**Product:** a six-wheeled crawler on a tether that carries a camera through sewers and drains.

**Who needs it and why**
- Survey crews must find cracks, roots and bad joints without sending a person into the pipe.
- They work from a van, in all weather, and wash the machine down daily.

**What it must do**
- Work in round pipes of 300 to 600 mm bore, with the camera on the pipe's centre in all of them.
- Reach the highest camera position within 30 s, and never press on the pipe's crown with more than 350 N.
- See the whole wall, and look at least 120° to either side of straight ahead. The view may turn without end.
- Drive at about 20 m/min and pull 200 m of tether, with up to 100 N of drag.
- Go down a 600 mm manhole on a rope, and come off the rope without a person below.
- Survive a 1 kN recovery pull by the reel.

**Limits**
- 24 kg with its lowering gear; 700 mm long.
- IP68 at 10 m of water; outdoor, wet.
- 110 V DC; 260 W at most at the crawler.

**Must fit**
- Our tether: M24 x 1.5 nut, six pins and earth, a CAN pair and a video pair. Its power loop has up to 7 ohm, and the reel gives 3.2 A.
- The tether's two-legged pulling bridle.

**Business**
- 150 a year.
- A middle-priced professional machine: reliability and repair come before the lowest cost.
- We are a machine shop. There is tooling money for one small mould, and our tumbler deburrs small pieces only.

## Design

**How a round pipe sets the heights**

In a round pipe the wheels stand on their outer shoulders. I take 135 mm tyres, 50 mm wide, on a 174 mm track, with 20 mm shoulder radii. Each shoulder's centre is then 92 mm out and 20 mm up. The pipe's centre lies 20 + √((R − 20)² − 92²) above the tyres' lowest line: 112 mm in a 300 mm pipe, and 284 mm in a 600 mm pipe.

With the camera axis at 101.5 mm when folded, the lift must add 10 to 183 mm. The folded cross-section, without the lowering yoke, fits a circle of about 260 mm.

Other load cases are 100 N of tether drag, 1 bar of water, and a 2 g snatch on the rope. At 24 kg that snatch is 24 x 9.81 x 2 = 470 N.

**Six driven wheels from two motors**

Six wheel motors would need six sets of leads and controls. A chain on each side would need a tensioner behind a sealed cover. I use one motor a side and a gear train in each wall.

The axles are 156 mm apart, which is four pitches of a 26-tooth, module 1.5 gear (39 mm). Three idlers fill each gap, and all wheels turn the same way. A single idler would be 117 mm across, in a body 79 mm high.

Two 42 mm motors side by side don't fit the 56 mm bay. One lies ahead of the middle axle and one behind, each with a 2:1 bevel pair. At 110 rpm the wheels turn at 55 rpm, or π x 0.135 x 55 = 23 m/min without load. Each side is rated at 5.1 N m, so the pair pulls 2 x 5.1 / 0.0675 = 151 N before losses in the spur gears.

If one end wheel takes a side's 5.9 N m peak, its gear tooth carries 5.9 / 0.0195 = 300 N, so the spur gears are alloy steel. The axles are hardened stainless, since seals run on them. With 235 N on one wheel, 27 mm outside the 15 mm section, an axle bends at about 19 MPa.

**Keeping 10 m of water out**

Chassis, covers and top housing are milled from 6061-T6 and close on O-rings. Water presses the lids onto their cords. The 3 mm top hatch, over a room 76 mm wide, sees at most 0.75 x 0.1 x (76/3)² = 48 MPa.

Axles, lift drive and head rotation each pass two pressure seals, back to back with grease between them. One holds the water, the other the air of the leak test. V-rings on the hubs keep grit away.

**A lift that rises straight**

A parallelogram arm with 348 mm links would move the head 66 mm along the pipe while it rises 183 mm. The front block hangs 2 mm ahead of the chassis, so it would strike the chassis if it swung backward, and overhang the front wheels further if it swung forward. A single scissor with fixed rear pivots lifts straight. Its slider travels 110 mm and gives √(347.7² − 237²) − 22.5 = 232 mm.

The price is the folded start. At 3.7° the slider needs 15.4 times the lifted weight. For about 4.5 kg that is 680 N, before friction. A 2.5 N m motor on a Tr12 x 3 screw gives 2π x 2.5 x 0.36 / 0.003 = 1,900 N. The thread locks itself. At 110 rpm the stroke takes 20 s.

The opposite load comes when people carry the machine by the pegs on its top. With 16 kg hanging below, the screw holds 2.4 kN, or 4.8 kN in a 2 g snatch. Two thrust bearings in a bridge between the rails take it both ways, and the coupling slides on the motor's key, so no thrust reaches the gearbox. Each side takes half of that, so a pivot bush sees 2,400 / (8 x 4.5) = 67 MPa of its 250. The thrust bearings' static rating has yet to be compared with the 4.8 kN.

Raised to 47°, full torque would press on the crown with 1,900 x tan 47° = 2,000 N. The controller must therefore lower the current limit from 1.7 to 0.4 A with height.

**A head that turns without end**

Endless rotation about the pipe's axis and 135° of pan each way cover the wall with two joints. A 12-way slip ring inside the hollow rotation shaft carries power and signals.

Both joints use single-start worms. The 60-tooth wheel turns at 400 / 60 rpm, or 40°/s, with 1 N m. A 1.5 kg head with its weight 20 mm off the axis needs 0.3 N m, plus seal drag. The 32-tooth pan wheel gives 32°/s and 0.45 N m.

A wheel fixed to its shaft would take every knock on its teeth. At the face plate, 36 mm from the pan axis, 50 N makes 1.8 N m, or 224 N on a 0.5 module tooth. Disc springs clamp each wheel instead, and it slips at 0.6 N m in pan and 1.5 N m in rotation. The angle sensors sit behind the clutches, so a slip doesn't lose the position.

**Down the manhole and home again**

Hooks stand in the 21 mm gaps between the middle and front tyres. A yoke lifts in their notches and slides out backward when the rope goes slack. Its pins are 135.5 mm ahead of the middle axle, so the crawler hangs nose up. With its weight near that axle, it hangs at 50 to 60° and needs 410 to 480 mm of the manhole.

Two M8 eye bolts take the bridle, so the tether socket carries no pull. A bent 7 mm spring-stainless rod guards the lens while the lift is folded, with 26 mm of free space ahead of it.

**Power and cables**

All loads at their limits take 9.8 A at 24 V, which is 235 W, or 261 W with converter losses. At 2.9 A the tether drops 2.9 x 7 = 20 V, so the converter must work at 90 V. It is screwed to the belly cover, which carries its heat to the outside. One cable leaves the deck through a gland, is clipped along the left links, and enters the top housing through another.

**What 150 a year allows**

Castings would need tooling for each housing, so these are milled. Flat links, side plates and hooks are laser-cut; shafts are turned and ground. The one mould makes the tyres. The gear shroud is printed. Large pieces get their edges broken in the milling program, and small ones are tumbled.

**Order of assembly and service**

Guard, motors and gear trains go into the chassis first, then the side covers and seals. Deck with lift motor, scissor, and the finished top with its head follow. The belly with the boards closes the hull, plugged while held 60 mm off; wheels, hooks and yoke come last. Wheels come off with one screw each. A drive motor comes out only after the belly, the shroud, that side's wheels and cover, and one idler; the middle axle is then drawn out by 3.8 mm, to part the bevel gears.

**Check against the brief**

- Pipes of 300 to 600 mm, centred: met at both ends; the camera axis reaches 101.5 to 333 mm.
- Lift time: 20 s without load; to be tested under load.
- Crown force: missed on paper, and to be tested. In proportion to the current, 0.4 A would still give 2,000 x 0.4 / 1.7 = 470 N; only the lifted weight and the motor's no-load current lower that. It depends on firmware, which is this lift's main weakness. Before release the drive board needs a circuit that limits the lift's current so that the crown force stays below 350 N at every height, whatever the firmware does. The folded limit switch must raise that limit for the start, which takes more screw force than the raised lift may have. Whether the lift then still raises the head against friction has to be tested too. The drive board in the model doesn't have this circuit yet.
- View: angles met, 135° each way and endless rotation. With the lift low, the guard's rod crosses the view of the floor. If tests in a 300 mm pipe show gaps when looking over it, the guard must be reshaped.
- Speed: 23 m/min without load, 21 in a 300 mm pipe; to be tested under load.
- Tether drag: the rated 151 N leaves 51 N for spur gears, twelve axle seals and rolling, whose drag has to be measured. Grip is to be tested, since 100 N at 18 kg, without the yoke, needs a friction of 0.57 on a flat floor.
- Manhole and release: to be tested.
- Recovery pull: one eye bolt alone would meet it, at 1.4 kN rated in a straight pull. The bridle's angle, which lowers that, has to be asked of the buyer; turning the gearboxes backward is to be tested.
- Mass: estimated at 18.6 kg with the yoke, and to be weighed. Milled pieces may bring it to 21 kg.
- Length: met, 634 mm from guard to eye bolts.
- IP68 at 10 m: to be tested.
- Power: missed by 1 W. The limits add up to 235 / 0.9 = 261 W with a converter of 90 % efficiency. The drive board must cut the drive motors' limit while the lift runs, which isn't in the model yet; then it is to be tested.
- Tether fit: the M24 x 1.5 thread, six pins and earth, two eyes and 2.9 A of the reel's 3.2 A meet it. The buyer has yet to give the plug's pin pattern.
- Cost: not costed; to be worked out before release.

Two more points stay open. The lift screw lies bare in its trough, with only wipers at the nut; if grit and daily washing wear it in tests, it needs a bellows. There is no wheel brake; the controller shorts the motors instead, which only slows them. If the crawler creeps on a slope, or with the power cut, the drive motors need brakes.

design.py (build123d, millimetres) builds the pieces and their assembly, and ends with product, the parts list, where each made piece names the folder of its shop programs. Its other words: bodies: what moves as one, the first standing still; joins: how the copies of a body hold; joints: a tree, each at 0 in the pose drawn; stops: copies that meet at the end of a range; loops: pins that close a linkage; couples: gears, screws, belts and cables; rolls: how it runs on the floor; cables: drawn only; order: each copy with the way it comes from, and how far; show: about six seconds of the product at work; along: threaded on before the wire is fixed; yearly: how many are made in a year; spec: the ratings, loads, sizes and flows of such a product; drives: what moves each axis; tools: tool points with their payload; tolerances: datums, sizes and fits that matter, by piece. Part 1 of 5:

FILE: design.py
"""Six-wheeled pipeline inspection crawler with a scissor lift and a pan-and-rotate camera head."""

from math import acos, atan, atan2, cos, degrees, hypot, pi, radians, sin, sqrt, tan

from build123d import *

# x is forward, y to the left, z up. A size that ends in _Y is measured from the centre plane to either side.

# ---- Wheels and axles
TYRE_D, TYRE_W, TYRE_SHOULDER = 135, 50, 20
WHEEL_Y = 87  # middle of the tread
LUGS, NOTCH_ANGLE = 24, 6.5
NOTCH = [(48, 26), (56.5, 17.5), (61, 9), (63, 3), (70, 3), (70, 26)]  # radius, and distance from the middle of the tread
RIM_D, RIM_BORE, RIM_W, WEB_T, WEB_Y = 81, 75, TYRE_W, 5, 93
DRAIN_D, DRAIN_R, DRAIN_ANGLE = 5, 27, 270
HUB_D, HUB_Y0, HUB_Y1, HUB_FLANGE_D, HUB_FLANGE_T, HUB_PCD, HUB_SCREWS = 22, 75, 111, 40, 4, 33, 6
CAP_D, CAP_T = 16, 4
AXLE_Z, AXLE_PITCH = TYRE_D / 2, 156
AXLE_XS = (-AXLE_PITCH, 0, AXLE_PITCH)
JOURNAL_D, LAND_D, SEAT_D, COLLAR_D = 17, 15, 12, 21  # the bearings pass over the seals' land without touching it
WHEEL_KEY, GEAR_KEY, BEVEL_KEY = (4, 20), (5, 10), (4, 10)  # DIN 6885 A, width and length
KEY_SEAT = {3: 1.8, 4: 2.5, 5: 3}  # DIN 6885, depth in the shaft
WHEEL_KEY_Y, BEVEL_KEY_Y = 90, 16
AXLE_BEARING, AXLE_SEAL = (JOURNAL_D, 30, 7), (LAND_D, 25, 6)  # 6903, and two pressure seals back to back
V_RING = (HUB_D - 1, 30, 6)  # V-22A, stretched over the hub, keeps grit from the seals
SEAL_LEAD = {12: 2, 25: 2.5}  # ISO 6194: the cone before a lip seal's land begins so much smaller, and is as long
SLIP, RUN = 0.02, 0.05  # clearances on the diameter
EDGE_BREAK = 0.3  # the programs break the open edges of large pieces so far; smaller pieces are tumbled
TIGHT = 0.02  # pressed seats of bearings and dowels are cut under size, so that they stay tight in warm aluminium
BEARING_SEAT = AXLE_BEARING[1] + SLIP / 2  # the inner rings are pressed onto the axle, and the outer rings slide in

# ---- Gear trains
MODULE, SPUR_TEETH, SPUR_W, BACKLASH = 1.5, 26, 10, 0.12
SPUR_PITCH = MODULE * SPUR_TEETH
IDLER_STEPS = (-3, -2, -1, 1, 2, 3)
IDLER_PIN, IDLER_BORE, IDLER_HUB_D, IDLER_W = (8, 24), 12, 17, 11.6
IDLER_BUSH = (8.08, IDLER_BORE + 0.03, 10)  # pressed in, its bore closes to 8.05
PINION_TEETH, BEVEL_TEETH, BEVEL_FACE = 15, 30, 8
BEVEL_BACK, BEVEL_HUB_D, PINION_BACK, PINION_HUB_D = 21, 26, 28.5, 19  # backs from the apex
PINION_BEARING = (17, 26, 5)  # 6803 behind the pinion's back: it sets the mounting distance, and takes the teeth's 300 N off the gearbox
PINION_SEAT = PINION_BEARING[1] + SLIP / 2
BEVEL_SET, PINION_SET = 18, 26.2  # set screws from the apex
MOTOR_Y, MOTOR_X = 3, 37.5  # the drive motor's axis and face
PLATE_T, PLATE_DROP, PLATE_SCREW_DZ = 9, 22, 16.5
PLATE_PLAY, PLATE_NOTCH = 0.5, (8, 4)  # the motor plates are the bulkheads of the bevel gears' room; a limit switch lies in the notch
SHROUD_T, SHROUD_PLAY, SHROUD_DROP, SHROUD_LIP, SHROUD_SCREW_Y = 1.2, 0.3, 16.5, 5, 24
SHROUD_WELL_R, SHROUD_WELL_YS = 24.2, (8.8, 17.6)  # 1 mm round each bevel wheel

# ---- Gear motors: diameter, gearbox, length, shaft, its key or tang, shaft length, boss, boss height, bolt circle, screws, thread, its depth
DRIVE_MOTOR = dict(d=42, gearbox=50, long=131, shaft=8, key=(3, 14), key_z=12, out=22, boss=25, boss_h=2.5, pcd=35, screws=4, thread=4, deep=8)
LIFT_MOTOR = dict(d=36, gearbox=39.5, long=110.5, shaft=8, key=(3, 10), key_z=8, out=20, boss=22, boss_h=2.5, pcd=28, screws=4, thread=3, deep=7)
ROLL_MOTOR = dict(d=16, gearbox=16, long=41, shaft=3, tang=(1.5, 3), out=7, boss=6, boss_h=1, pcd=11, screws=2, thread=2, deep=4)
PAN_MOTOR = dict(d=12, gearbox=15, long=36, shaft=3, tang=(1.5, 3), out=7, boss=5, boss_h=1, pcd=9, screws=2, thread=1.6, deep=3)
CARRIER = 1

# ---- Chassis and covers
BODY_X0, BODY_X1, BODY_Y, BODY_Z0, BODY_Z1 = -210, 187, 52, 24, 103
BAY_X0, BAY_X1, BAY_Y, BAY_R = -194, 175, 28, 8.5  # the dry bay
TROUGH_Y, TROUGH_Z = 41, 93  # the deck lies between the side walls
CASE_Y, CASE_R = 40, 22  # floor and half height of the gear case
BIG_CORD, SMALL_CORD = (2, 2.7, 1.5), (1.5, 2, 1.1)  # O-ring cord, groove width and depth
BIG_LAND, SMALL_LAND = 2.55, 1.8  # from an opening to the middle of its groove
O_RINGS = {"Socket": (17.4, 1.5), "Nose": (34.4, 1.5), "Flange": (34, 1.5), "Trunnion": (8, 1), "Window": (40.5, 1.5)}  # bore and cord of those in round grooves
LID_Y, LID_T, LID_END_XS = 40.5, 4, (-202, 182)
LID_SCREWS = [(x, s * 35) for x in (LID_END_XS[0], -130, -78, -20, 20, 78, 130, LID_END_XS[1]) for s in (-1, 1)] + [(x, 0) for x in LID_END_XS]
COVER_Z0, COVER_T, BAND_X, BAND_Z0, BAND_Z1, BAND_Y, BOSS_D, BOSS_Y = 26, 5, 166, 43, 80, 59, 38, 74
COVER_SCREWS = [(s * x, z) for x in (26, 78, 130, 172) for s in (-1, 1) for z in (33, 96.7)]
COVER_DOWELS, COVER_DOWEL = [(-150, 34), (150, 34)], (5, 12)
COVER_BEVEL, END_PLAY = 1.5, 0.2
JACK_HOLES = [(-97, 33), (97, 33)]  # M4, to push a cover off its dowels
BOARD_Z, BOARD_T, POST_D, PEG_BACK = 30, 1.6, 8, 4.6
DRIVE_BOARD, DRIVE_BOARD_X = (166, 52), 73
DRIVE_BOARD_HOLES = [(x, s * y) for x, y in ((-65, 7), (7, 21.5), (78, 21.5)) for s in (-1, 1)]
HOT_CHIPS, HEAT_PAD, HEAT_GAP = [(58.5, -5), (-58.5, 19)], (12, 1), 0.8  # the drive motors' bridges, and the soft pads under them
INLET_BOARD, INLET_BOARD_X = (62, 52), -157
INLET_BOARD_HOLES = [(x, s * 21.5) for x in (-26, 26) for s in (-1, 1)]
DRIVE_PLUGS = {"supply": (-82.5, 0), "link": (-49.5, 0), "left motor": (-82.5, 17), "lift motor": (-82.5, -17), "right motor": (82.5, -3), "raised": (32, 21), "folded": (68, 21)}  # mouths of the sockets
INLET_PLUGS = {"tether": (-25, 0), "converter": (30.5, 7.5), "link": (30.5, -9), "lift": (-16, -12), "rear camera": (-15, -21)}
CONVERTER, CONVERTER_X = (80, 48, 13), -72
CONVERTER_HOLES = [(x, s * 19) for x in (-35.5, 35.5) for s in (-1, 1)]
LEAD_CLIP = dict(eye=6, bore=3.1, wall=0.9, foot=1.6, wide=8)  # P-clips under three of the converter's screws
LEDGE_X, LEDGE_Z0, LEDGE_Z1 = -185, 61, 71  # across the rear of the bay, for the earth screw
EARTH_SCREW, BELLY_EARTH, TAG = (-189.5, 14), (-117, -1), dict(d=6.5, t=0.8, reach=9, w=3)

# ---- Tail
TAIL_Z, TAIL_FLANGE, TAIL_SPIGOT_D, TAIL_SPIGOT_L, TAIL_THREAD, TAIL_L = 50, (50, 34, 6), 20, 10, 24, 26
TAIL_SCREWS = [(a * 19, b * 11) for a in (-1, 1) for b in (-1, 1)]
INSERT_D, INSERT_L = 16, 14
PORT_Y, PORT_Z = 16, 79  # rear camera to the right, valve to the left
EYE_Y, EYE_Z, EYE_BOLT = 40, 60, dict(thread=8, long=13, collar=20, collar_h=6, d=36, bore=20)  # DIN 580: they take the tether's bridle, and strike before the socket does

# ---- Guard, hooks and yoke
GUARD_D, GUARD_X, GUARD_Y, GUARD_Z, GUARD_R, GUARD_PLAY = 7, 384, 58, 45.5, 14, 0.1
GUARD_SOCKET_Y, GUARD_SOCKET_L, GUARD_JOG_X, GUARD_JOG_ANGLE, GUARD_SET_XS = 34, 30, 198, 60, (176, 182.5)
GUARD_SLOT, GUARD_CLAMP_X, GUARD_LEAD = 1.6, 175, 0.5  # the left socket is so much wider than high, since bending holds the legs' distance only to 0.6 each way
GUARD_SET_L, GUARD_THREAD_L, GUARD_KEY_D = 10, 14, 3  # the M4 set screws' length, how far from the leg's axis their threads begin, and the covers' holes for their key
HOOK_X, HOOK_Y, HOOK_T, HOOK_SCREW_ZS, STEM_W = AXLE_PITCH / 2, 80, 5, (53, 80), 15
HOOK_ARCH = (AXLE_PITCH - STEM_W) / 2  # the hook's edges follow both tyres at this radius
YOKE_X, YOKE_Z, YOKE_Y, YOKE_TOP, YOKE_D, YOKE_BEND = 135.5, 154.5, 100.5, 452, 9, 9
YOKE_STUB_Y, YOKE_CONE = 67.5, 2  # both stubs stay through their hooks when the yoke is 10 mm aside
NOTCH_TOP_Z, NOTCH_R, BEAK_X, BEAK_Z, BEAK_H = 163.5, 5.2, 103, 162, 3.5
HOOK_NOSE, HOOK_NOSE_R, HOOK_HEEL, HOOK_CORNER_R, BEAK_R = (186, 143), 12, (58, 118), 3, 2
CROSSPIECE_H, CROSSPIECE_T, ROPE_EYE_D = 38, 6, 14

# ---- Scissor lift
REAR_X, FRONT_X, LOW_Z, HIGH_Z, STROKE = -187, 160, 118, 140.5, 110
MID_X, MID_Z = (REAR_X + FRONT_X) / 2, (LOW_Z + HIGH_Z) / 2
LINK_L, LINK_W, LINK_T = hypot(FRONT_X - REAR_X, HIGH_Z - LOW_Z), 20, 5
FOLD = degrees(atan2(HIGH_Z - LOW_Z, FRONT_X - REAR_X))
INNER_Y, OUTER_Y, RAIL_Y, SIDE_Y = 32.2, 38.3, 46, 52  # inner faces of the four plates, each LINK_T thick
PIVOT_D, BUSH, LINK_HOLE = 8, (8, 10, 5.5, 15, 1), 6.1
TIE_D, TIE_WAIST, TIE_END, REAR_TIE_Y = 12, 8, 14, 37.1
SPACER_D, SHORT_SPACER, LONG_SPACER = 14, 6.3, 12
SHOE_L, SHOE_H, SHOE_FLANGE_H, SHOE_FLANGE_T, SLOT_PLAY = 20, 12, 17, 2.4, 0.2
SLIDE_SHOE_BORE, SLIDER_SHOE_BORE = PIVOT_D + 0.1, PIVOT_D - 0.1
RAIL_X1, RAIL_FOOT_X, RAIL_FOOT_W, RAIL_FOOT_Z, RAIL_TOP = 186, 10, 10, 117, 129
RAIL_EAR = RAIL_TOP - LOW_Z
RAIL_REST = round((HIGH_Z - LOW_Z) * cos(radians(FOLD)) - LINK_W / 2, 2)  # the folded outer link rests on this radius
RAIL_SCREW_XS, RAIL_WINDOWS, RAIL_WINDOW_Z = (-160, -115, -40, 3), ((-83, 13), (-57, 17)), 110.5
BRIDGE_X, BRIDGE_Z0, BRIDGE_Z1, BRIDGE_SCREW_ZS = 173.5, 98.5, 133, (109, 123)
ANCHOR_Y, ANCHOR_L = 26, 45  # two M4 screws hold the bridge down when the crawler is carried by its pegs, and the lead screw pulls with 2.4 kN
ANCHORS = [(LID_END_XS[1], s * ANCHOR_Y) for s in (-1, 1)]
BRIDGE_BOSS_X, BRIDGE_BOSS_D, BRIDGE_WEB, BRIDGE_BUSH, BRIDGE_CAP = 155, 27, (166.5, 172), (8, 10, 5), (22, 4)
SLIDER_T, SLIDER_H, SLIDER_END_H, SLIDER_PIN = 16, 28, 16, (8, 28)
SLIDER_BACK, SLIDER_BACK_Y, SLIDER_STEP_Y, SLIDER_NOTCH = 29, 29, 24, (14.5, 7)  # the nut lies behind the pins, and the bridge's boss between them
SCREW_D, SCREW_LEAD, SCREW_END_D, NUT_D, NUT_L, NUT_FLANGE, NUT_SCREW_Y = 12, 3, 8, 20, 26, (42, 24, 4), 16
THRUST, THREAD_X1, WIPER = (8, 16, 5), 154, (SCREW_D, 17, 2.5)  # an F8-16M on each side of the bridge's web
THRUST_NUT = dict(d=SCREW_END_D, pitch=1.25, across=13, high=5)
LIFT_MOTOR_X, NOSE_L, NOSE_D, NOSE_FLANGE_T, NOSE_SEAL = -50, 28, 37, 6, (12, 22, 6)
COUPLING_X0, COUPLING_X1, COUPLING_D, COUPLING_HUB, COUPLING_KEYWAY_R, CROSS_PIN_X = -46.5, -10, 18, 10.5, 6.8, -16
HOOD_X0, HOOD_Y, HOOD_TOP, HOOD_WALL, HOOD_FRONT, HOOD_SCREW_Y, HOOD_SCREW_XS = -174, 25, 140, 6, 12, 22, (-162, -122, -82, -42)
HOOD_X1 = LIFT_MOTOR_X + NOSE_L - NOSE_FLANGE_T
DECK_Z = TROUGH_Z + LID_T
HOOD_FOOT_Y, HOOD_FOOT_H, HOOD_BEVEL = 28.5, 9, 4
DECK_HOLE, DECK_HOLE_D, DECK_GLAND_X, GLAND_HOLE_D = (-158, -9), 17, -184.5, 12.3
REED, REED_Y, MAGNET, MAGNET_DROP = (20, 6, 4), 23, (8, 5), 8.5  # the magnet lies along the reeds, and gives them 4 mT
REED_X = FRONT_X - SLIDER_BACK + MAGNET[1] / 2
INNER_CLIP, OUTER_CLIP, CABLE_CLIP = -60, -136, dict(eye=7, bore=5.2, wall=0.9, foot=1.6, wide=8)  # cable clips along the links; the eye is measured from the screw

# ---- Top housing, side plates and rear cover
TOP_X0, TOP_X1, TOP_Y, TOP_Z0, TOP_Z1, TOP_EDGE = -26, 193, 52, 152, 178, 4
STEP_X, STEP_Y, TONGUE_Y = -40, 47, 15
ROOM_X0, ROOM_X1, ROOM_Y, ROOM_Z = -2, 165, 38, 175
HATCH_RIM, HATCH_T = 10.5, 3
HATCH_SCREWS = [(x, s * 44) for x in (-4, 39, 82, 125, 167) for s in (-1, 1)] + [(x, s * y) for x, y in ((-8, 14), (171, 20)) for s in (-1, 1)]
HEAD_BOARD, HEAD_BOARD_X, HEAD_BOARD_Z = (124, 66), 70, 169
HEAD_BOARD_HOLES = [(x, s * 28) for x in (-57, 57) for s in (-1, 1)]
HEAD_PLUGS = {"lift": (-61.5, 14), "slip ring": (61, 0), "rotation motor": (61, -17), "sonde": (61, 18)}
SONDE = dict(thread=10, stem=8, across=17, long=80)  # it points along the pipe from the housing's rear wall, where no metal closes round it
TOP_SCREWS = [(-10, s * 40) for s in (-1, 1)]  # they blank two threads for accessories
TOP_PORT_Y, TOP_PORT_Z = 27, 163  # gland to the right, valve to the left
SIDE_SCREWS = [(x, z) for x in (-21, 184) for z in (156.5, 167.5)]
SIDE_OUTLINE = [(-135, 150.5), (-62, 166), (-27, 166), (-27, 173), (-12, 173), (19, 155), (152, 155), (181, 173), (193, 173), (193, BODY_Z1), (172, BODY_Z1), (165, 119), (-125, 119), (-165, 130.5)]
SIDE_WINDOWS = [[(-110, 135.5), (-76, 135.5), (-76, 153), (-110, 146.5)], [(-69, 135.5), (-27, 135.5), (-27, 143), (-39, 147), (-39, 158), (-62, 158), (-69, 155)]]
SIDE_SLOT_X, SIDE_WINDOW_R = (-1, 171), 4
PEG_X, PEG_Z, PEG_D, PEG_L = -32.5, 153, 10, 40
SHELL_X0, SHELL_X1, SHELL_Y, SHELL_T, SHELL_END_R, SHELL_Z0, SHELL_FRONT_Z = -194, -27, 51.8, 2, 10, 151, 161
SHELL_NOTCH_X, SHELL_SCREW, STAY_X, STAY_Z, STAY_D = -58, (-33, 40), -183, 158, 8
SHELL_TAIL_NOTCH = (-186, 29, 39)  # in the rear edge, on the left: its end, and its two sides
CLAW_R, CLAW_SLOT, CLAW_JAWS = 9.5, 8.6, (15, 4)  # each cheek hooks round the upper rear pivot

# ---- Front block and head rotation
HEAD_Z = 101.5
BLOCK_X1, BLOCK_Z0, BLOCK_FOOT = 219, 52, 10
FACET_X, FACET_Y, FACET_Z = 199, 41, 150  # where the corner facet meets the top edge, the top and the side
WELL_Y, WELL_Z0, WELL_Z1, WELL_X, DEEP_X, DEEP_Z1, BULGE_X = 39.5, 70, 166, 197, 192, 140, 189
NECK_YS, NECK_Z, NECK_SLOT = (-31, -15, 15, 31), 160.5, (18, 7)  # screws, and a slot for the head's plugs, between housing and block
FRONT_T, RING_D, RING_X, NECK_D, NECK_X, REAR_BOSS_D = 6, 84, 231, 52, 254, 45
FRONT_BEVEL, RING_BEVEL = 1, 1.5
FRONT_NOTCHED = [(s * 48.5, z) for s in (-1, 1) for z in (78, 115)]
FRONT_SCREWS, BROW_SCREWS = [(s * 38, 60) for s in (-1, 1)], [(s * y, z) for s in (-1, 1) for y, z in ((46, 147), (25, 173))]
BROW_T, BROW_Z, BROW_CORNER, BROW_R = FRONT_T / 2, 2 * HEAD_Z - BLOCK_Z0, 26, 8  # above the head the front plate steps back from its eight-sided face
ROLL_BEARING, ROLL_SEAL, ROLL_BEARING_XS = (20, 37, 9), (25, 42, 6), (215, 231)  # 6904, and two pressure seals back to back
ROLL_SEAT = ROLL_BEARING[1] - TIGHT
ROLL_WORM = dict(module=0.8, d=10, teeth=60, half=6, face=6, bearing=(4, 12, 4), near=11.5, far=12, notch=25.2)  # 604 bearings, near and far from the mesh
ROLL_GEAR_X, ROLL_NOSE_D, ROLL_BORE, ROLL_SPACER = 210.5, 23.5, 10, (20.1, 24)
ROLL_DISH, ROLL_WEB = (41, 5), (45, 2)  # the clutch lies in a dish of the wheel
ROLL_SPRING = dict(d=40, bore=20.4, t=1, free=2.3, fitted=2)  # two in series, 530 N: the clutch slips at 1.5 N m
ROLL_NUT, TAB_WASHER = dict(d=20, pitch=1, out=32, face=26, high=6, slot=(4, 2)), dict(d=36, t=1, tabs=11)  # KM4 and MB4
JOURNAL_LEAD = 1  # leads the rotation shaft into its bearings
ROLL_KEYWAY, ROLL_RELIEF, KEYED_T, KEYED_PLAY = (4, 1.7), (18.4, 1.6), 0.6, 0.2  # a keyed washer keeps each clutch's slip from its springs and nut
ROLL_CASE = dict(back=7.5, y0=-7.5, y1=9.5, foot=25, foot_t=4, ear=13, ear_t=4, window=10.5, rib=2)  # from the middle of the worm
ROLL_FOOT, ROLL_DOWELS, ROLL_EAR_SCREWS = [(-4.3, -21.3), (1.9, -21.3)], [(5.3, -7.5), (6.8, -21.3)], [(-10.5, -3.5), (-10.5, 3.5)]
WORM_NECK_D, WORM_PLAY, WORM_END_WALL, WORM_DOWEL = 5.5, 0.1, 1.5, (2.5, 8)
WORM_CONE = 2.5  # modules, at 45 degrees
MOUNT_T, MOUNT_WEB, MOUNT_RECESS = 5.5, 2.2, 1  # a head motor's mount is centred by the worm's near bearing
FLANGE_D, FLANGE_X, FLANGE_T, FLANGE_PCD = 54, 255, 4, 44
SLIP_RING, SLIP_RING_X = dict(d=12.5, long=19.5, stub=5, stub_l=9), 196.5
STAY_PLATE_X, STAY_PLATE_T, PILLARS, GROMMET = 197.5, 1.5, [(-29, -13), (-29, 13)], dict(hole=18, d=22, lip=1)  # the slip ring's plug passes the grommet's hole

# ---- Camera head, measured from where its two axes cross
PAN_X = 318
BASE_D, BASE_X0, BASE_X1, FLUTE_R, FLUTE_DEPTH, FLUTE_ANGLE = 80, -86, -34, 7, 2.5, 23
BASE_BEVEL = (14, 7)  # the base's sides slope toward the pod: length and depth
RECESS_X, RECESS_Y, RECESS_R = -45, 30, 10.5  # room for the pod to swing
ARM_Y, ARM_Z0, ARM_Z1, ARM_X1, ARM_TIP_X, ARM_TIP_Y, ARM_TIP_R = 27, 27.5, 38.5, 44, 34, 15, 10
HOLLOW_D, HOLLOW_X, ARM_WIRE_X, ARM_WIRE_Y, ARM_WIRE_D = 32, -48, -52, -3, 9
CAP_X0, CAP_X1, CAP_H, CAP_BEVEL, CAP_SEAT = -85, 37, 8, 6.5, 3
CAP_PAD, CAP_PAD_H = (-43, 0, -12, 12, 3), 1
ARM_SCREWS = [(x, s * 23.5) for x in (-80, -11, 20) for s in (-1, 1)]
ARM_ROOM_X0, ARM_ROOM_X1, ARM_ROOM_Y, ARM_FLOOR = -69, 19, 18.2, 32
ARM_BOARD, ARM_BOARD_X, ARM_BOARD_Z, ARM_BOARD_HOLES, ARM_POST_D = (34, 34), -25, 37, [(0, -10), (0, 10)], 5  # in the lower arm
ARM_PLUGS = {"power": (-16, 0), "signals": (-16, -10), "pan motor": (-16, 11), "camera": (16, -11.5), "video": (16, 12.5), "lamps": (16, 6.5)}
PAN_BEARING, PAN_BEARING_Z = (10, 15, 4), 31.5  # 6700
PAN_SEAL, PAN_SEAL_Z, PAN_GROOVE = (9.25, 1.78), 29.4, (12.2, 2)  # an X-ring, which seals both ways, and its groove
PAN_SEAT = PAN_BEARING[1] - TIGHT / 2
PAN_WORM = dict(module=0.5, d=7, teeth=32, half=4, face=4, bearing=(4, 10, 4), near=14, far=7.5, notch=9.3)  # MR104 bearings
PAN_CASE = dict(half=6.2, rear_y=-14.8, front_x=17.1, front_y=-6.5)
PAN_FOOT, PAN_DOWELS, PAN_EAR_YS = [(-13.2, -10.9), (13.2, -2.6)], [(-13.2, -6), (13.2, 2.3)], (-2.5, 2.5)
PAN_SPRING = dict(d=16, bore=8.2, t=0.6, free=1.05, fitted=0.72)  # two in series, 405 N: the clutch slips at 0.6 N m
PAN_NUT = dict(d=8, pitch=0.75, across=10, high=2)
TRUNNION_FLAT = (0.5, 3.2)  # depth and length of the flat for the pod's set screw
PAN_CLUTCH_D, PAN_WHEEL_RELIEF, STUD_FLAT, STUD_END = 14, (11, 0.3), 3, 0.4
PAN_RANGE, STOP_R, STOP_PIN = 135, 13, (3, 12)
POD_X0, POD_X1, POD_Y, POD_Z, POD_CORNER, POD_BACK_R = -34, 21, 30, 27, 8, 12
POD_FLUTE_ZS, POD_FLUTE_R, POD_FLUTE_DEPTH, POD_FLUTE_X = (-16.5, 0, 16.5), 8, 1.8, 3
POD_ROOM_X, POD_ROOM_Y, POD_ROOM_Z, POD_ROOM_R, POD_SET_Z = -30.5, 21.5, 19, 6.5, 24.2
TRUNNION_D, TRUNNION_Z0, TRUNNION_BORE, TRUNNION_HEAD_D = 8, 21, 5.2, 11.2
TRUNNION_LAND_D, TRUNNION_LAND_Z, TRUNNION_JOURNAL = 9, 28.2, PAN_BEARING[0] - SLIP
TRUNNION_RING_Z, TRUNNION_GROOVE_D, NARROW_GROOVE = 20.7, 9.6, 1.3
PAN_MAGNET, PAN_MAGNET_Z = (8, 12, 2), 37  # magnetised across, for the pan angle
BEZEL_L, BEZEL_TAPER, BEZEL_WEB, BEZEL_SEAT = 13, 2.5, 3, 6
BEZEL_SCREWS = [(a * 26.8, b * 8.5) for a in (-1, 1) for b in (-1, 1)]
WINDOW_D, WINDOW_T, LAMP_ROOM_D, LAMP_SEAT = 44, 3, 38, 5.5
FACE_PLATE, FACE_SCREWS = (50, 46, 2), [(a * 20, b * 17.5) for a in (-1, 1) for b in (-1, 1)]
ZOOM, LENS_D, LENS_L = (41.5, 31.9, 50.4), 19, 8
LAMP_BOARD_D, LAMP_BOARD_BORE = 37, 20
LAMP_SCREWS, LAMP_WIRE, LEAD_BUSH = [(0, -13.5), (0, 13.5)], (-15, 0), (1, 5.5, 4.5)
BAFFLE = (16, 22, 3)  # foam between lens and window, against the lamps' glare

# ---- Screws: pitch, clearance hole, and the head sizes of ISO 4762, ISO 7380 and ISO 10642
PITCH = {1.6: 0.35, 2: 0.4, 2.5: 0.45, 3: 0.5, 4: 0.7, 5: 0.8, 6: 1, 8: 1.25}
CLEAR = {1.6: 1.8, 2: 2.4, 2.5: 2.9, 3: 3.4, 4: 4.5, 5: 5.5, 6: 6.6}
COUNTERBORE = {2.5: 5.5}  # DIN 974-1, row 1
CAP_HEAD = {1.6: (3, 1.5), 2: (3.8, 1.5), 2.5: (4.5, 2), 3: (5.5, 2.5), 4: (7, 3), 5: (8.5, 4)}
BUTTON_HEAD = {3: (5.7, 1.65, 2), 5: (9.5, 2.75, 3)}
SUNK_KEY = {2: 1.3, 3: 2, 4: 2.5, 6: 4}
SET_KEY = {3: 1.5, 4: 2}
SUNK = 2.24

UP, DOWN, AHEAD, BACK, LEFT, RIGHT = (0, 0, 1), (0, 0, -1), (1, 0, 0), (-1, 0, 0), (0, 1, 0), (0, -1, 0)
SIDES = (-1, 1)  # right, left
FLOOR = (Align.CENTER, Align.CENTER, Align.MIN)
HANG = (Align.CENTER, Align.CENTER, Align.MAX)


# ================================================================ Shared features
def at(x, y, z, way=UP, across=None):
    """The place at a point, with its own z along way."""
    return Location(Plane((x, y, z), x_dir=across or (LEFT if way[0] else AHEAD), z_dir=way))


def aside(x, y, z, side):
    """The place y out from the centre plane on that side, facing outward."""
    return at(x, side * y, z, (0, side, 0))


def polar(r, angle):
    return r * cos(radians(angle)), r * sin(radians(angle))


def turned(*profile):
    """The section through the axis of a round piece, from (radius, height) corners."""
    return Face(Wire.make_polygon([(r, 0, z) for r, z in profile]))


def outline(x0, x1, y0, y1, r=0):
    """A rectangle between these limits, with corners of radius r."""
    face = Face(Wire.make_polygon([(x0, y0), (x1, y0), (x1, y1), (x0, y1)]))
    return face.fillet_2d(r, face.vertices()) if r else face


def grown(x0, x1, y0, y1, r, by):
    return outline(x0 - by, x1 + by, y0 - by, y1 + by, r + by)


class Tapped(BasePartObject):
    """A blind tapped hole for a screw that enters so far: the thread, and the tap drill's run-on and point."""

    def __init__(self, d, enters):
        pitch = PITCH[d]
        core, thread = round(d - pitch + 0.001, 2 if d < 3 else 1) / 2, round(enters + 1.5 * pitch + 0.05, 1)
        drilled = round(thread + 1.5 * pitch + 0.1, 1)
        section = turned((0, 0), (d / 2, 0), (d / 2, -thread), (core, -thread), (core, -drilled), (0, -drilled - core * tan(radians(20))))
        super().__init__(Solid.revolve(section, 360, Axis.Z), mode=Mode.SUBTRACT)


class Bore(BasePartObject):
    """A plain hole with a flat floor, and a lead-in chamfer at its mouth."""

    def __init__(self, d, depth, lead=0):
        mouth = [(d / 2 + lead, 0), (d / 2, -lead)] if lead else [(d / 2, 0)]
        super().__init__(Solid.revolve(turned((0, 0), *mouth, (d / 2, -depth), (0, -depth)), 360, Axis.Z), mode=Mode.SUBTRACT)


class Reamed(BasePartObject):
    """A blind reamed hole with its lead-in, and the pilot drill's run-on and point."""

    def __init__(self, d, depth, lead):
        pilot, drilled = round(d - 0.2, 1) / 2, depth + 0.6
        section = turned((0, 0), (d / 2 + lead, 0), (d / 2, -lead), (d / 2, -depth), (pilot, -depth), (pilot, -drilled), (0, -drilled - pilot * tan(radians(20))))
        super().__init__(Solid.revolve(section, 360, Axis.Z), mode=Mode.SUBTRACT)


class Sunk(Bore):
    """A clearance hole countersunk for an ISO 10642 screw."""

    def __init__(self, d, depth):
        super().__init__(CLEAR[d], depth, (SUNK * d + 0.04 - CLEAR[d]) / 2)


class Groove(BasePartObject):
    """The groove for an O-ring round an opening (x0, x1, y0, y1, corner radius), sunk into a face."""

    def __init__(self, opening, cord):
        land = BIG_LAND if cord == BIG_CORD else SMALL_LAND
        ring = Face(grown(*opening, land + cord[1] / 2).outer_wire(), [grown(*opening, land - cord[1] / 2).outer_wire()])
        super().__init__(Solid.extrude(ring, (0, 0, -cord[2])), mode=Mode.SUBTRACT)


class Slot(BasePartObject):
    """A round-ended slot along x, sunk into a face."""

    def __init__(self, length, width, depth):
        super().__init__(Solid.extrude(outline(-length / 2, length / 2, -width / 2, width / 2, width / 2 - 0.2), (0, 0, -depth)), mode=Mode.SUBTRACT)


class Keyseat(BasePartObject):
    """The seat of a DIN 6885 A key on the +x side of a shaft along z."""

    def __init__(self, shaft, key):
        slot = Face(Wire.make_polygon([(0, -key[0] / 2, -key[1] / 2), (0, key[0] / 2, -key[1] / 2), (0, key[0] / 2, key[1] / 2), (0, -key[0] / 2, key[1] / 2)]))
        slot = slot.fillet_2d(key[0] / 2 - 0.01, slot.vertices())
        super().__init__(Solid.extrude(slot, (key[0], 0, 0)).moved(Pos(shaft / 2 - KEY_SEAT[key[0]], 0, 0)), mode=Mode.SUBTRACT)


def seal_lead(d, end, way):
    """Two corners of a shaft's section: where a seal's land of diameter d stops, and the small end of its cone, toward +z or -z."""
    return [(d / 2, end - way * SEAL_LEAD[d]), ((d - SEAL_LEAD[d]) / 2, end)][::way]


def keyway_top(bore, key):
    return bore / 2 + key[0] - KEY_SEAT[key[0]] + 0.3


def flank(module, teeth, backlash):
    """Radius and half angle of an involute tooth at its root, foot, middle and tip; 20 degrees pressure angle."""
    pitch, involute = module * teeth / 2, lambda a: tan(a) - a
    base, root, tip = pitch * cos(radians(20)), pitch - 1.25 * module, pitch + module
    half = lambda r: degrees((pi * module / 2 - backlash) / (2 * pitch) + involute(radians(20)) - involute(acos(min(base / r, 1))))
    foot = max(base, root + 0.3 * module)
    return [(root, half(foot) + degrees(0.2 * module / root)), *[(r, half(r)) for r in (foot, (foot + tip) / 2, tip)]]


def gear_outline(module, teeth, backlash):
    """A spur gear's outline with a tooth on +x."""
    root, foot, middle, tip = flank(module, teeth, backlash)
    edges = []
    for k in range(teeth):
        on = lambda spot, hand, n=k: polar(spot[0], 360 * n / teeth + hand * spot[1])
        edges += [Edge.make_line(on(root, -1), on(foot, -1)), Edge.make_three_point_arc(on(foot, -1), on(middle, -1), on(tip, -1)), Edge.make_line(on(tip, -1), on(tip, 1)),
                  Edge.make_three_point_arc(on(tip, 1), on(middle, 1), on(foot, 1)), Edge.make_line(on(foot, 1), on(root, 1)), Edge.make_line(on(root, 1), on(root, -1, k + 1))]
    return Face(Wire(edges))


def lead_angle(worm):
    return degrees(atan(worm["module"] / worm["d"]))


def cross_module(worm):
    """The module along the worm and round its wheel."""
    return worm["module"] / cos(radians(lead_angle(worm)))


def centres(worm):
    return round((worm["d"] + cross_module(worm) * worm["teeth"]) / 2, 2)


BAY = (BAY_X0, BAY_X1, -BAY_Y, BAY_Y, BAY_R)
CASE = (-AXLE_PITCH - CASE_R, AXLE_PITCH + CASE_R, -CASE_R, CASE_R, CASE_R - 0.5)
ROOM = (ROOM_X0, ROOM_X1, -ROOM_Y, ROOM_Y, 6)
NECK = (NECK_YS[0] - 4.4, NECK_YS[-1] + 4.4, -4.4, 4.4, 4)
WELL = (-WELL_Y, WELL_Y, WELL_Z0, WELL_Z1, 6)
ARM_ROOM = (ARM_ROOM_X0, ARM_ROOM_X1, -ARM_ROOM_Y, ARM_ROOM_Y, 4)
POD_ROOM = (-POD_ROOM_Y, POD_ROOM_Y, -POD_ROOM_Z, POD_ROOM_Z, POD_ROOM_R)
HOOD_ROOM = (HOOD_X0 + HOOD_WALL, HOOD_X1 - HOOD_FRONT, HOOD_WALL - HOOD_Y, HOOD_Y - HOOD_WALL, 5.5)
HOOD_SEAL = (HOOD_X0 + 5, HOOD_X1 - 4.4, -HOOD_SCREW_Y - 2, HOOD_SCREW_Y + 2, 3)  # outside the screws, which come through the deck
INNER_BEARING_Y = CASE_Y - AXLE_BEARING[2]
SPUR_Y = (CASE_Y + BODY_Y - SPUR_W) / 2
PLATE_X = MOTOR_X - PLATE_T / 2
BRIDGE_SCREW_X = (BRIDGE_X + RAIL_X1) / 2
RAIL_SCREW_Y = BODY_Y - RAIL_FOOT_W / 2
LAND_Y = BODY_Y + AXLE_BEARING[2] + 1
THRUST_NUT_X = BRIDGE_WEB[1] + THRUST[2]
PAN_SHOULDER_Z = PAN_BEARING_Z + PAN_BEARING[2]
ROLL_WHEEL_X, PAN_WHEEL_Z = ROLL_GEAR_X - ROLL_WORM["face"] / 2 + ROLL_DISH[1], ARM_Z1 + PAN_WORM["face"] / 2  # the faces that the keyed washers press
ROLL_SPRINGS_X, PAN_SPRINGS_Z = ROLL_WHEEL_X - KEYED_T - ROLL_SPRING["fitted"], PAN_WHEEL_Z + KEYED_T + PAN_SPRING["fitted"]  # where the rims of two springs meet
ROLL_KEYWAY_X = ROLL_WHEEL_X + 1.8  # the keyway runs out inside the wheel
ROLL_NUT_X, PAN_NUT_Z = ROLL_SPRINGS_X - ROLL_SPRING["fitted"] - TAB_WASHER["t"], PAN_SPRINGS_Z + PAN_SPRING["fitted"]
GUARD_MOUTHS = [(BODY_X1, -GUARD_SOCKET_Y - GUARD_PLAY / 2, GUARD_Z), (BODY_X1, GUARD_SOCKET_Y, GUARD_Z - GUARD_PLAY / 2)]
SHROUD_SCREWS = [(s * PLATE_X, s * SHROUD_SCREW_Y) for s in SIDES]


# ================================================================ Chassis
def make_chassis():
    with BuildPart() as chassis:
        extrude(Plane.XY.offset(BODY_Z0) * outline(BODY_X0, BODY_X1, -BODY_Y, BODY_Y), BODY_Z1 - BODY_Z0)
        extrude(Plane.XY.offset(TROUGH_Z) * outline(BODY_X0, BODY_X1, -TROUGH_Y, TROUGH_Y), BODY_Z1 - TROUGH_Z, mode=Mode.SUBTRACT)
        extrude(outline(LEDGE_X, *BAY[1:]), BODY_Z1, mode=Mode.SUBTRACT)
        for z0, z1 in ((BODY_Z0, LEDGE_Z0), (LEDGE_Z1, BODY_Z1)):
            extrude(Plane.XY.offset(z0) * outline(*BAY), z1 - z0, mode=Mode.SUBTRACT)
        for z, way in ((TROUGH_Z, UP), (BODY_Z0, DOWN)):
            with Locations(at(0, 0, z, way)):
                Groove(BAY, BIG_CORD)
            with Locations(*[at(x, y, z, way) for x, y in LID_SCREWS]):
                Tapped(4, 12 - LID_T)
        with Locations(*[(x, y, TROUGH_Z) for x, y in ANCHORS]):
            Tapped(4, ANCHOR_L - (RAIL_TOP - TROUGH_Z))
        for side in SIDES:
            extrude(aside(0, CASE_Y, AXLE_Z, side) * outline(*CASE), BODY_Y - CASE_Y, mode=Mode.SUBTRACT)
            with Locations(aside(0, BODY_Y, AXLE_Z, side)):
                Groove(CASE, BIG_CORD)
            with Locations(*[aside(x, CASE_Y, AXLE_Z, side) for x in AXLE_XS]):
                Bore(BEARING_SEAT, AXLE_BEARING[2], 0.5)
                Bore(AXLE_BEARING[1] - 4, AXLE_BEARING[2] + 2)
            with Locations(aside(0, CASE_Y, AXLE_Z, side)):
                Bore(AXLE_BEARING[1] - 4, CASE_Y - BAY_Y)  # the middle axle reaches into the bay
            with Locations(*[aside(k * SPUR_PITCH, CASE_Y, AXLE_Z, side) for k in IDLER_STEPS]):
                Reamed(IDLER_PIN[0] - TIGHT, 8, 0.4)
            with Locations(*[aside(-side * PLATE_X, CASE_Y, AXLE_Z + s * PLATE_SCREW_DZ, side) for s in SIDES]):
                Sunk(4, CASE_Y - BAY_Y)
            with Locations(*[aside(x, BODY_Y, z, side) for x, z in COVER_SCREWS]):
                Tapped(4, 12 - COVER_T)
            with Locations(*[aside(x, BODY_Y, z, side) for x, z in COVER_DOWELS]):
                Reamed(COVER_DOWEL[0] - TIGHT, 9, 0.3)
            with Locations(*[at(x, side * RAIL_SCREW_Y, BODY_Z1) for x in RAIL_SCREW_XS]):
                Tapped(4, 6)
            with Locations(at(BODY_X0, side * EYE_Y, EYE_Z, BACK)):
                Tapped(EYE_BOLT["thread"], EYE_BOLT["long"])
        with Locations(at(*GUARD_MOUTHS[0], AHEAD)):  # the round socket locates the guard; two set screws press the leg against its inner wall
            Bore(GUARD_D + GUARD_PLAY, GUARD_SOCKET_L, GUARD_LEAD)
        with BuildSketch(Plane(at(*GUARD_MOUTHS[1], AHEAD))):  # the other leg finds its own place; a set screw presses it against the slot's roof
            SlotCenterToCenter(GUARD_SLOT, GUARD_D + GUARD_PLAY)
        extrude(amount=-GUARD_SOCKET_L, mode=Mode.SUBTRACT)
        chamfer(chassis.edges(Select.LAST).group_by(Axis.X)[-1], GUARD_LEAD)
        for places, depth in (([aside(x, BODY_Y, GUARD_Z, -1) for x in GUARD_SET_XS], BODY_Y - GUARD_SOCKET_Y), ([at(GUARD_CLAMP_X, GUARD_SOCKET_Y, BODY_Z0, DOWN)], GUARD_Z - BODY_Z0)):
            with Locations(*places):
                Bore(4, depth)  # M4
                Bore(CLEAR[4], depth - GUARD_THREAD_L)
        with Locations(at(*EARTH_SCREW, LEDGE_Z0, DOWN)):
            Tapped(3, 6 - TAG["t"])
        with Locations(at(BODY_X0, 0, TAIL_Z, BACK)):
            Bore(TAIL_SPIGOT_D, BAY_X0 - BODY_X0, 1)
        with Locations(*[at(BODY_X0, y, TAIL_Z + dz, BACK) for y, dz in TAIL_SCREWS]):
            Tapped(5, 10)
        for side, thread in zip(SIDES, (10, 8)):  # M10 x 1 for the rear camera, M8 x 1 for the valve
            with Locations(at(BODY_X0, side * PORT_Y, PORT_Z, BACK)):
                Bore(thread, BAY_X0 - BODY_X0)
    return chassis.part


def side_cover(side):
    """The cover of a gear case: it carries the outer bearings, the seals and the hook."""
    face = lambda y: Plane((0, side * y, 0), x_dir=AHEAD, z_dir=RIGHT)
    with BuildPart() as cover:
        with BuildSketch(face(BODY_Y)):
            add(outline(-BODY_X1, BODY_X1, COVER_Z0, BODY_Z1, 4))
        extrude(amount=-side * COVER_T)
        chamfer(cover.faces().sort_by(Axis.Y)[0 if side < 0 else -1].edges(), COVER_BEVEL)
        with BuildSketch(face(BODY_Y + COVER_T)) as band:
            add(outline(-BAND_X, BAND_X, BAND_Z0, BAND_Z1))
            with Locations(*[(x, AXLE_Z) for x in AXLE_XS]):
                Circle(BOSS_D / 2)
            with Locations((HOOK_X, sum(HOOK_SCREW_ZS) / 2)):
                SlotCenterToCenter(HOOK_SCREW_ZS[1] - HOOK_SCREW_ZS[0], STEM_W, rotation=90)
            fillet([v for v in band.vertices() if abs(v.Y - BAND_Z1) < 0.01 or abs(abs(v.X) - BAND_X) < 0.01 or abs(v.Y - BAND_Z0) < 0.01], 3.5)
        extrude(amount=-side * (BAND_Y - BODY_Y - COVER_T))
        with BuildSketch(face(BAND_Y)):
            with Locations(*[(x, AXLE_Z) for x in AXLE_XS]):
                Circle(BOSS_D / 2)
            with Locations((HOOK_X, sum(HOOK_SCREW_ZS) / 2)):
                SlotCenterToCenter(HOOK_SCREW_ZS[1] - HOOK_SCREW_ZS[0], STEM_W, rotation=90)
        extrude(amount=-side * (BOSS_Y - BAND_Y))
        with Locations(*[aside(x, BOSS_Y, AXLE_Z, side) for x in AXLE_XS]):
            Bore(AXLE_SEAL[1], 2 * AXLE_SEAL[2], 0.5)
            Bore(AXLE_SEAL[1] - 3, BOSS_Y - BODY_Y)
        with Locations(*[aside(x, -BODY_Y, AXLE_Z, -side) for x in AXLE_XS]):
            Bore(BEARING_SEAT, AXLE_BEARING[2] + END_PLAY, 0.5)
        with Locations(*[aside(k * SPUR_PITCH, -BODY_Y, AXLE_Z, -side) for k in IDLER_STEPS]):
            Bore(IDLER_PIN[0] + 0.2, 4.5, 0.4)
        with Locations(*[aside(x, -BODY_Y, z, -side) for x, z in COVER_DOWELS]):
            Bore(COVER_DOWEL[0] + 0.03, COVER_T, 0.3)
        with Locations(*[aside(x, BODY_Y + COVER_T, z, side) for x, z in COVER_SCREWS]):
            Sunk(4, COVER_T)
        with Locations(*[aside(HOOK_X, BOSS_Y, z, side) for z in HOOK_SCREW_ZS]):
            Tapped(5, 20 - (HOOK_Y + HOOK_T - BOSS_Y))
        with Locations(*[aside(x, BODY_Y + COVER_T, z, side) for x, z in JACK_HOLES]):
            Bore(4, COVER_T)  # M4
        if side < 0:
            with Locations(*[aside(x, BODY_Y + COVER_T, GUARD_Z, side) for x in GUARD_SET_XS]):
                Bore(GUARD_KEY_D, COVER_T)
    return cover.part


def make_right_cover():
    return side_cover(-1)


def make_left_cover():
    return side_cover(1)


def make_deck():
    with BuildPart() as deck:
        extrude(outline(BODY_X0, BODY_X1, -LID_Y, LID_Y, 3), LID_T)
        with Locations(*[(x, y, LID_T) for x, y in LID_SCREWS]):
            Sunk(4, LID_T)
        with Locations(*[(x, s * HOOD_SCREW_Y, LID_T) for x in HOOD_SCREW_XS for s in SIDES]):
            Bore(CLEAR[3], LID_T)
        with Locations(*[(x, y, LID_T) for x, y in ANCHORS]):
            Bore(CLEAR[4], LID_T)
        with Locations((*DECK_HOLE, LID_T)):
            Bore(DECK_HOLE_D, LID_T)  # passes both plugs of the lift motor's lead
        with Locations((DECK_GLAND_X, 0, LID_T)):
            Bore(GLAND_HOLE_D, LID_T, 0.3)  # for an M12 gland
    return deck.part


BELLY_POSTS = [(DRIVE_BOARD_X + x, y) for x, y in DRIVE_BOARD_HOLES] + [(INLET_BOARD_X + x, y) for x, y in INLET_BOARD_HOLES]
HEAT_SPOTS = [(DRIVE_BOARD_X + x, y) for x, y in HOT_CHIPS]
CLIPPED_SCREWS = [(CONVERTER_X + x, y) for x, y in CONVERTER_HOLES if x > 0 or y < 0]
BARE_SCREWS = [(CONVERTER_X + x, y) for x, y in CONVERTER_HOLES if x < 0 < y]


def make_belly():
    """The bottom cover: posts for two boards, and pads that take the heat of the converter and the bridges."""
    rise = BOARD_Z - BODY_Z0
    with BuildPart() as belly:
        extrude(outline(BODY_X0, BODY_X1, -LID_Y, LID_Y, 3), -LID_T)
        with BuildSketch():
            with Locations(*BELLY_POSTS):
                Circle(POST_D / 2 - 0.5)
            add(outline(BELLY_EARTH[0] - POST_D / 2, CONVERTER_X + CONVERTER[0] / 2, -CONVERTER[1] / 2, CONVERTER[1] / 2, 3))
        extrude(amount=rise)
        with BuildSketch():
            with Locations(HEAT_SPOTS[1]):
                Circle(HEAT_PAD[0] / 2)
            with Locations(BELLY_POSTS[1]):
                Circle(POST_D / 2 + 0.5)
            make_hull()
            with Locations(HEAT_SPOTS[0]):
                Circle(HEAT_PAD[0] / 2)
        extrude(amount=rise - HEAT_GAP)
        with Locations(*[(x, y, rise) for x, y in BELLY_POSTS + BARE_SCREWS]):
            Tapped(3, 6 - BOARD_T)
        with Locations(*[(x, y, rise) for x, y in CLIPPED_SCREWS]):
            Tapped(3, 8 - BOARD_T - LEAD_CLIP["foot"])
        with Locations((*BELLY_EARTH, rise)):
            Tapped(3, 6 - TAG["t"])
        with Locations(*[at(x, y, -LID_T, DOWN) for x, y in LID_SCREWS]):
            Sunk(4, LID_T)
        with Locations((GUARD_CLAMP_X, GUARD_SOCKET_Y)):  # outside the O-ring
            Bore(GUARD_KEY_D, LID_T)
    return belly.part


def motor_holes(motor, start=45):
    return [polar(motor["pcd"] / 2, start + 360 * k / motor["screws"]) for k in range(motor["screws"])]

def make_motor_plate():
    """About the motor's axis; its +x edge is screwed to the wall of the bay."""
    reach, far, top = BAY_Y - MOTOR_Y, PLATE_PLAY - BAY_Y - MOTOR_Y, TROUGH_Z - PLATE_PLAY - AXLE_Z
    with BuildPart() as plate:
        extrude(outline(far, reach, -PLATE_DROP, top, 1), PLATE_T)
        extrude(outline(2 * far, far + PLATE_NOTCH[0], top - PLATE_NOTCH[1], 2 * top, 1.6), PLATE_T, mode=Mode.SUBTRACT)
        with Locations((0, 0, PLATE_T)):
            Bore(PINION_SEAT, PINION_BEARING[2], 0.3)
            Bore(PINION_BEARING[1] - 3, PLATE_T)
            with Locations(*motor_holes(DRIVE_MOTOR)):
                Bore(CLEAR[4], PLATE_T)
        with Locations(at(0, 0, 0, DOWN)):
            Bore(DRIVE_MOTOR["boss"] + RUN, DRIVE_MOTOR["boss_h"] + 0.2)
        with Locations(*[at(reach, s * PLATE_SCREW_DZ, PLATE_T / 2, AHEAD) for s in SIDES]):
            Tapped(4, 20 - (CASE_Y - BAY_Y))
        with Locations(at(-SHROUD_SCREW_Y - MOTOR_Y, -PLATE_DROP, PLATE_T / 2, RIGHT)):
            Tapped(3, 6 - SHROUD_T)
    return plate.part


def make_gear_shroud():
    """About the middle axle's centre. It closes the bevel gears' room from below: grease stays off the drive board, and leads stay out of the teeth."""
    x, y, t = MOTOR_X - PLATE_T - SHROUD_PLAY, BAY_Y - SHROUD_PLAY, SHROUD_T
    wells, wide = [aside(0, sum(SHROUD_WELL_YS) / 2, 0, s) for s in SIDES], SHROUD_WELL_YS[1] - SHROUD_WELL_YS[0]
    with BuildPart() as shroud:
        with BuildSketch(Plane.XZ):
            add(outline(-x, x, -PLATE_DROP, -SHROUD_DROP))
            add(outline(-MOTOR_X, MOTOR_X, -PLATE_DROP - t, -PLATE_DROP))  # flanges under the motor plates
            add(outline(t - x, x - t, -PLATE_DROP - t, -SHROUD_DROP - t), mode=Mode.SUBTRACT)  # room for the drive board's plugs
        extrude(amount=y, both=True)
        with Locations(*wells):
            Cylinder(SHROUD_WELL_R + t, wide + 2 * t)
        split(bisect_by=Plane.XY.offset(-SHROUD_DROP), keep=Keep.BOTTOM)
        with Locations(*wells):
            Cylinder(SHROUD_WELL_R, wide, mode=Mode.SUBTRACT)
        with Locations(*[(0, s * (y - t / 2), -SHROUD_DROP) for s in SIDES]):
            Box(2 * x, t, SHROUD_LIP, align=FLOOR)
        with Locations(*[(*spot, -PLATE_DROP) for spot in SHROUD_SCREWS]):
            Bore(CLEAR[3] + 0.2, t)
    return shroud.part


def make_tether_socket():
    """The stainless barrel that the tether's nut screws onto (M24 x 1.5); the eye bolts carry the pull."""
    r, t, spigot = TAIL_THREAD / 2, TAIL_FLANGE[2], (TAIL_SPIGOT_D - RUN) / 2
    with BuildPart() as socket:
        revolve(turned((6, -TAIL_SPIGOT_L), (spigot - 0.5, -TAIL_SPIGOT_L), (spigot, 0.5 - TAIL_SPIGOT_L), (spigot, -6), (spigot - 1.1, -6), (spigot - 1.1, -4), (spigot, -4), (spigot, 0),
                       (r - 1.2, 0), (r - 1.2, t + 4), (r, t + 4), (r, TAIL_L - 1), (r - 1, TAIL_L), (INSERT_D / 2 + 0.5, TAIL_L), (INSERT_D / 2, TAIL_L - 0.5), (INSERT_D / 2, 0), (6, 0)))
        with BuildSketch():
            RectangleRounded(*TAIL_FLANGE[:2], 5)
            Circle(INSERT_D / 2, mode=Mode.SUBTRACT)
        extrude(amount=t)
        with Locations(*[(x, y, t) for x, y in TAIL_SCREWS]):
            Bore(CLEAR[5], t)
    return socket.part


# ================================================================ Axles, gears and wheels (z is the distance from the centre plane)
def axle(driven):
    journal, land, seat, end = JOURNAL_D / 2, LAND_D / 2, (SEAT_D - SLIP) / 2, HUB_Y1 - 0.5
    shoulder, tip = MOTOR_Y + BEVEL_BACK, BEVEL_KEY_Y - 6.5
    inner = [(0, tip), (seat - 0.5, tip), (seat, tip + 0.5), (seat, shoulder), (journal - 0.5, shoulder), (journal, shoulder + 0.5)] if driven else [(0, INNER_BEARING_Y - 0.5), (journal - 0.5, INNER_BEARING_Y - 0.5), (journal, INNER_BEARING_Y)]
    with BuildPart() as shaft:
        revolve(turned(*inner, (journal, CASE_Y), (COLLAR_D / 2, CASE_Y), (COLLAR_D / 2, SPUR_Y), (journal, SPUR_Y), (journal, LAND_Y - 0.5), (journal - 0.5, LAND_Y), (land, LAND_Y),
                       (land, HUB_Y0 - 1), (land - 0.3, HUB_Y0), (seat, HUB_Y0), (seat, end - 0.5), (seat - 0.5, end), (0, end)))
        for d, key, y in [(JOURNAL_D, GEAR_KEY, SPUR_Y + 0.5 + GEAR_KEY[1] / 2), (SEAT_D, WHEEL_KEY, WHEEL_KEY_Y)] + [(SEAT_D, BEVEL_KEY, BEVEL_KEY_Y)] * driven:
            with Locations((0, 0, y)):
                Keyseat(d, key)
        with Locations((0, 0, end)):
            Tapped(6, 16 - CAP_T - 0.5)
    return shaft.part


def make_end_axle():
    return axle(False)


def make_middle_axle():
    return axle(True)


def make_axle_gear():
    length = BODY_Y - SPUR_Y
    with BuildPart() as gear:
        extrude(gear_outline(MODULE, SPUR_TEETH, BACKLASH), SPUR_W)
        Cylinder(COLLAR_D / 2, length, align=FLOOR)  # bears on the outer bearing's inner ring
        with Locations(at(0, 0, 0, DOWN)):
            Bore(JOURNAL_D + SLIP, length, 0.5)
        extrude(outline(0, keyway_top(JOURNAL_D, GEAR_KEY), -GEAR_KEY[0] / 2, GEAR_KEY[0] / 2), length, mode=Mode.SUBTRACT)
    return gear.part


def make_idler():
    with BuildPart() as gear:
        extrude(gear_outline(MODULE, SPUR_TEETH, BACKLASH), SPUR_W / 2, both=True)
        Cylinder(IDLER_HUB_D / 2, IDLER_W)
        with Locations((0, 0, IDLER_W / 2)):
            Bore(IDLER_BORE, IDLER_W, 0.5)
    return gear.part


def make_idler_bush():
    return sleeve(*IDLER_BUSH)


def make_hub():
    r, flange = (HUB_D - RUN) / 2, HUB_FLANGE_D / 2
    with BuildPart() as hub:
        revolve(turned((SEAT_D / 2 + 0.3, HUB_Y0), (r - 0.5, HUB_Y0), (r, HUB_Y0 + 0.5), (r, WEB_Y), (flange, WEB_Y), (flange, WEB_Y + HUB_FLANGE_T - 0.5), (flange - 0.5, WEB_Y + HUB_FLANGE_T),
                       (r + 1.5, WEB_Y + HUB_FLANGE_T), (r + 1.5, WEB_Y + HUB_FLANGE_T + 3), (r, WEB_Y + HUB_FLANGE_T + 4.5), (r, HUB_Y1 - 1), (r - 1, HUB_Y1), (SEAT_D / 2, HUB_Y1), (SEAT_D / 2, HUB_Y0 + 0.3)))
        extrude(outline(0, keyway_top(SEAT_D, WHEEL_KEY), -WHEEL_KEY[0] / 2, WHEEL_KEY[0] / 2), HUB_Y1, mode=Mode.SUBTRACT)
        with Locations((0, 0, WEB_Y + HUB_FLANGE_T)), PolarLocations(HUB_PCD / 2, HUB_SCREWS):
            Bore(CLEAR[3], HUB_FLANGE_T)
    return hub.part


def make_rim():
    """About the middle of the tread."""
    r, bore, half, web = RIM_D / 2, RIM_BORE / 2, RIM_W / 2, WEB_Y - WHEEL_Y
    with BuildPart() as rim:
        revolve(turned((r, -half), (r, half), (bore + 1, half), (bore, half - 1), (bore, web + 2), (bore - 2, web), (HUB_D / 2 + 0.5, web), (HUB_D / 2, web - 0.5), (HUB_D / 2, web - WEB_T),
                       (bore - 2, web - WEB_T), (bore, web - WEB_T - 2), (bore, 1 - half), (bore + 1, -half)))
        with Locations((0, 0, web)):
            with PolarLocations(HUB_PCD / 2, HUB_SCREWS):
                Bore(3, WEB_T)  # M3
            with Locations(polar(DRAIN_R, DRAIN_ANGLE)):
                Bore(DRAIN_D, WEB_T)
    return rim.part


def make_tyre():
    """Solid rubber, with staggered notches in both shoulders and a rib round the crown."""
    bead, half = RIM_D / 2, TYRE_W / 2
    with BuildPart() as tyre:
        with BuildSketch(Plane.XZ) as section:
            add(outline(bead, TYRE_D / 2, -half, half))
            fillet(section.vertices().group_by(Axis.X)[-1], TYRE_SHOULDER)
        revolve()
        for side in SIDES:
            notch = Solid.revolve(turned(*[(r, side * z) for r, z in NOTCH]), NOTCH_ANGLE, Axis.Z)
            with PolarLocations(0, LUGS, 2 + (side < 0) * 180 / LUGS):
                add(notch, mode=Mode.SUBTRACT)
    return tyre.part


def make_wheel_cap():
    with BuildPart() as cap:
        revolve(turned((0, 0), (CAP_D / 2, 0), (CAP_D / 2, CAP_T - 0.5), (CAP_D / 2 - 0.5, CAP_T), (0, CAP_T)))
        with Locations((0, 0, CAP_T)):
            Sunk(6, CAP_T)
    return cap.part


# ================================================================ Guard, hooks and yoke
def guard_corners():
    """The corners of the guard's centre line, from its right socket round to its left."""
    jog = (GUARD_Y - GUARD_SOCKET_Y) / tan(radians(GUARD_JOG_ANGLE))
    leg = [(BODY_X1 - GUARD_SOCKET_L + 0.5, GUARD_SOCKET_Y), (GUARD_JOG_X, GUARD_SOCKET_Y), (GUARD_JOG_X + jog, GUARD_Y), (GUARD_X, GUARD_Y)]
    return [(x, -y) for x, y in leg] + leg[::-1]


def make_guard():
    with BuildPart() as guard:
        with BuildLine() as path:
            FilletPolyline(*guard_corners(), radius=GUARD_R)
        with BuildSketch(Plane((*guard_corners()[0], 0), z_dir=AHEAD)):
            Circle(GUARD_D / 2)
        sweep(path=path.line)
        chamfer(guard.faces().filter_by(GeomType.PLANE).edges(), GUARD_LEAD)
    return guard.part
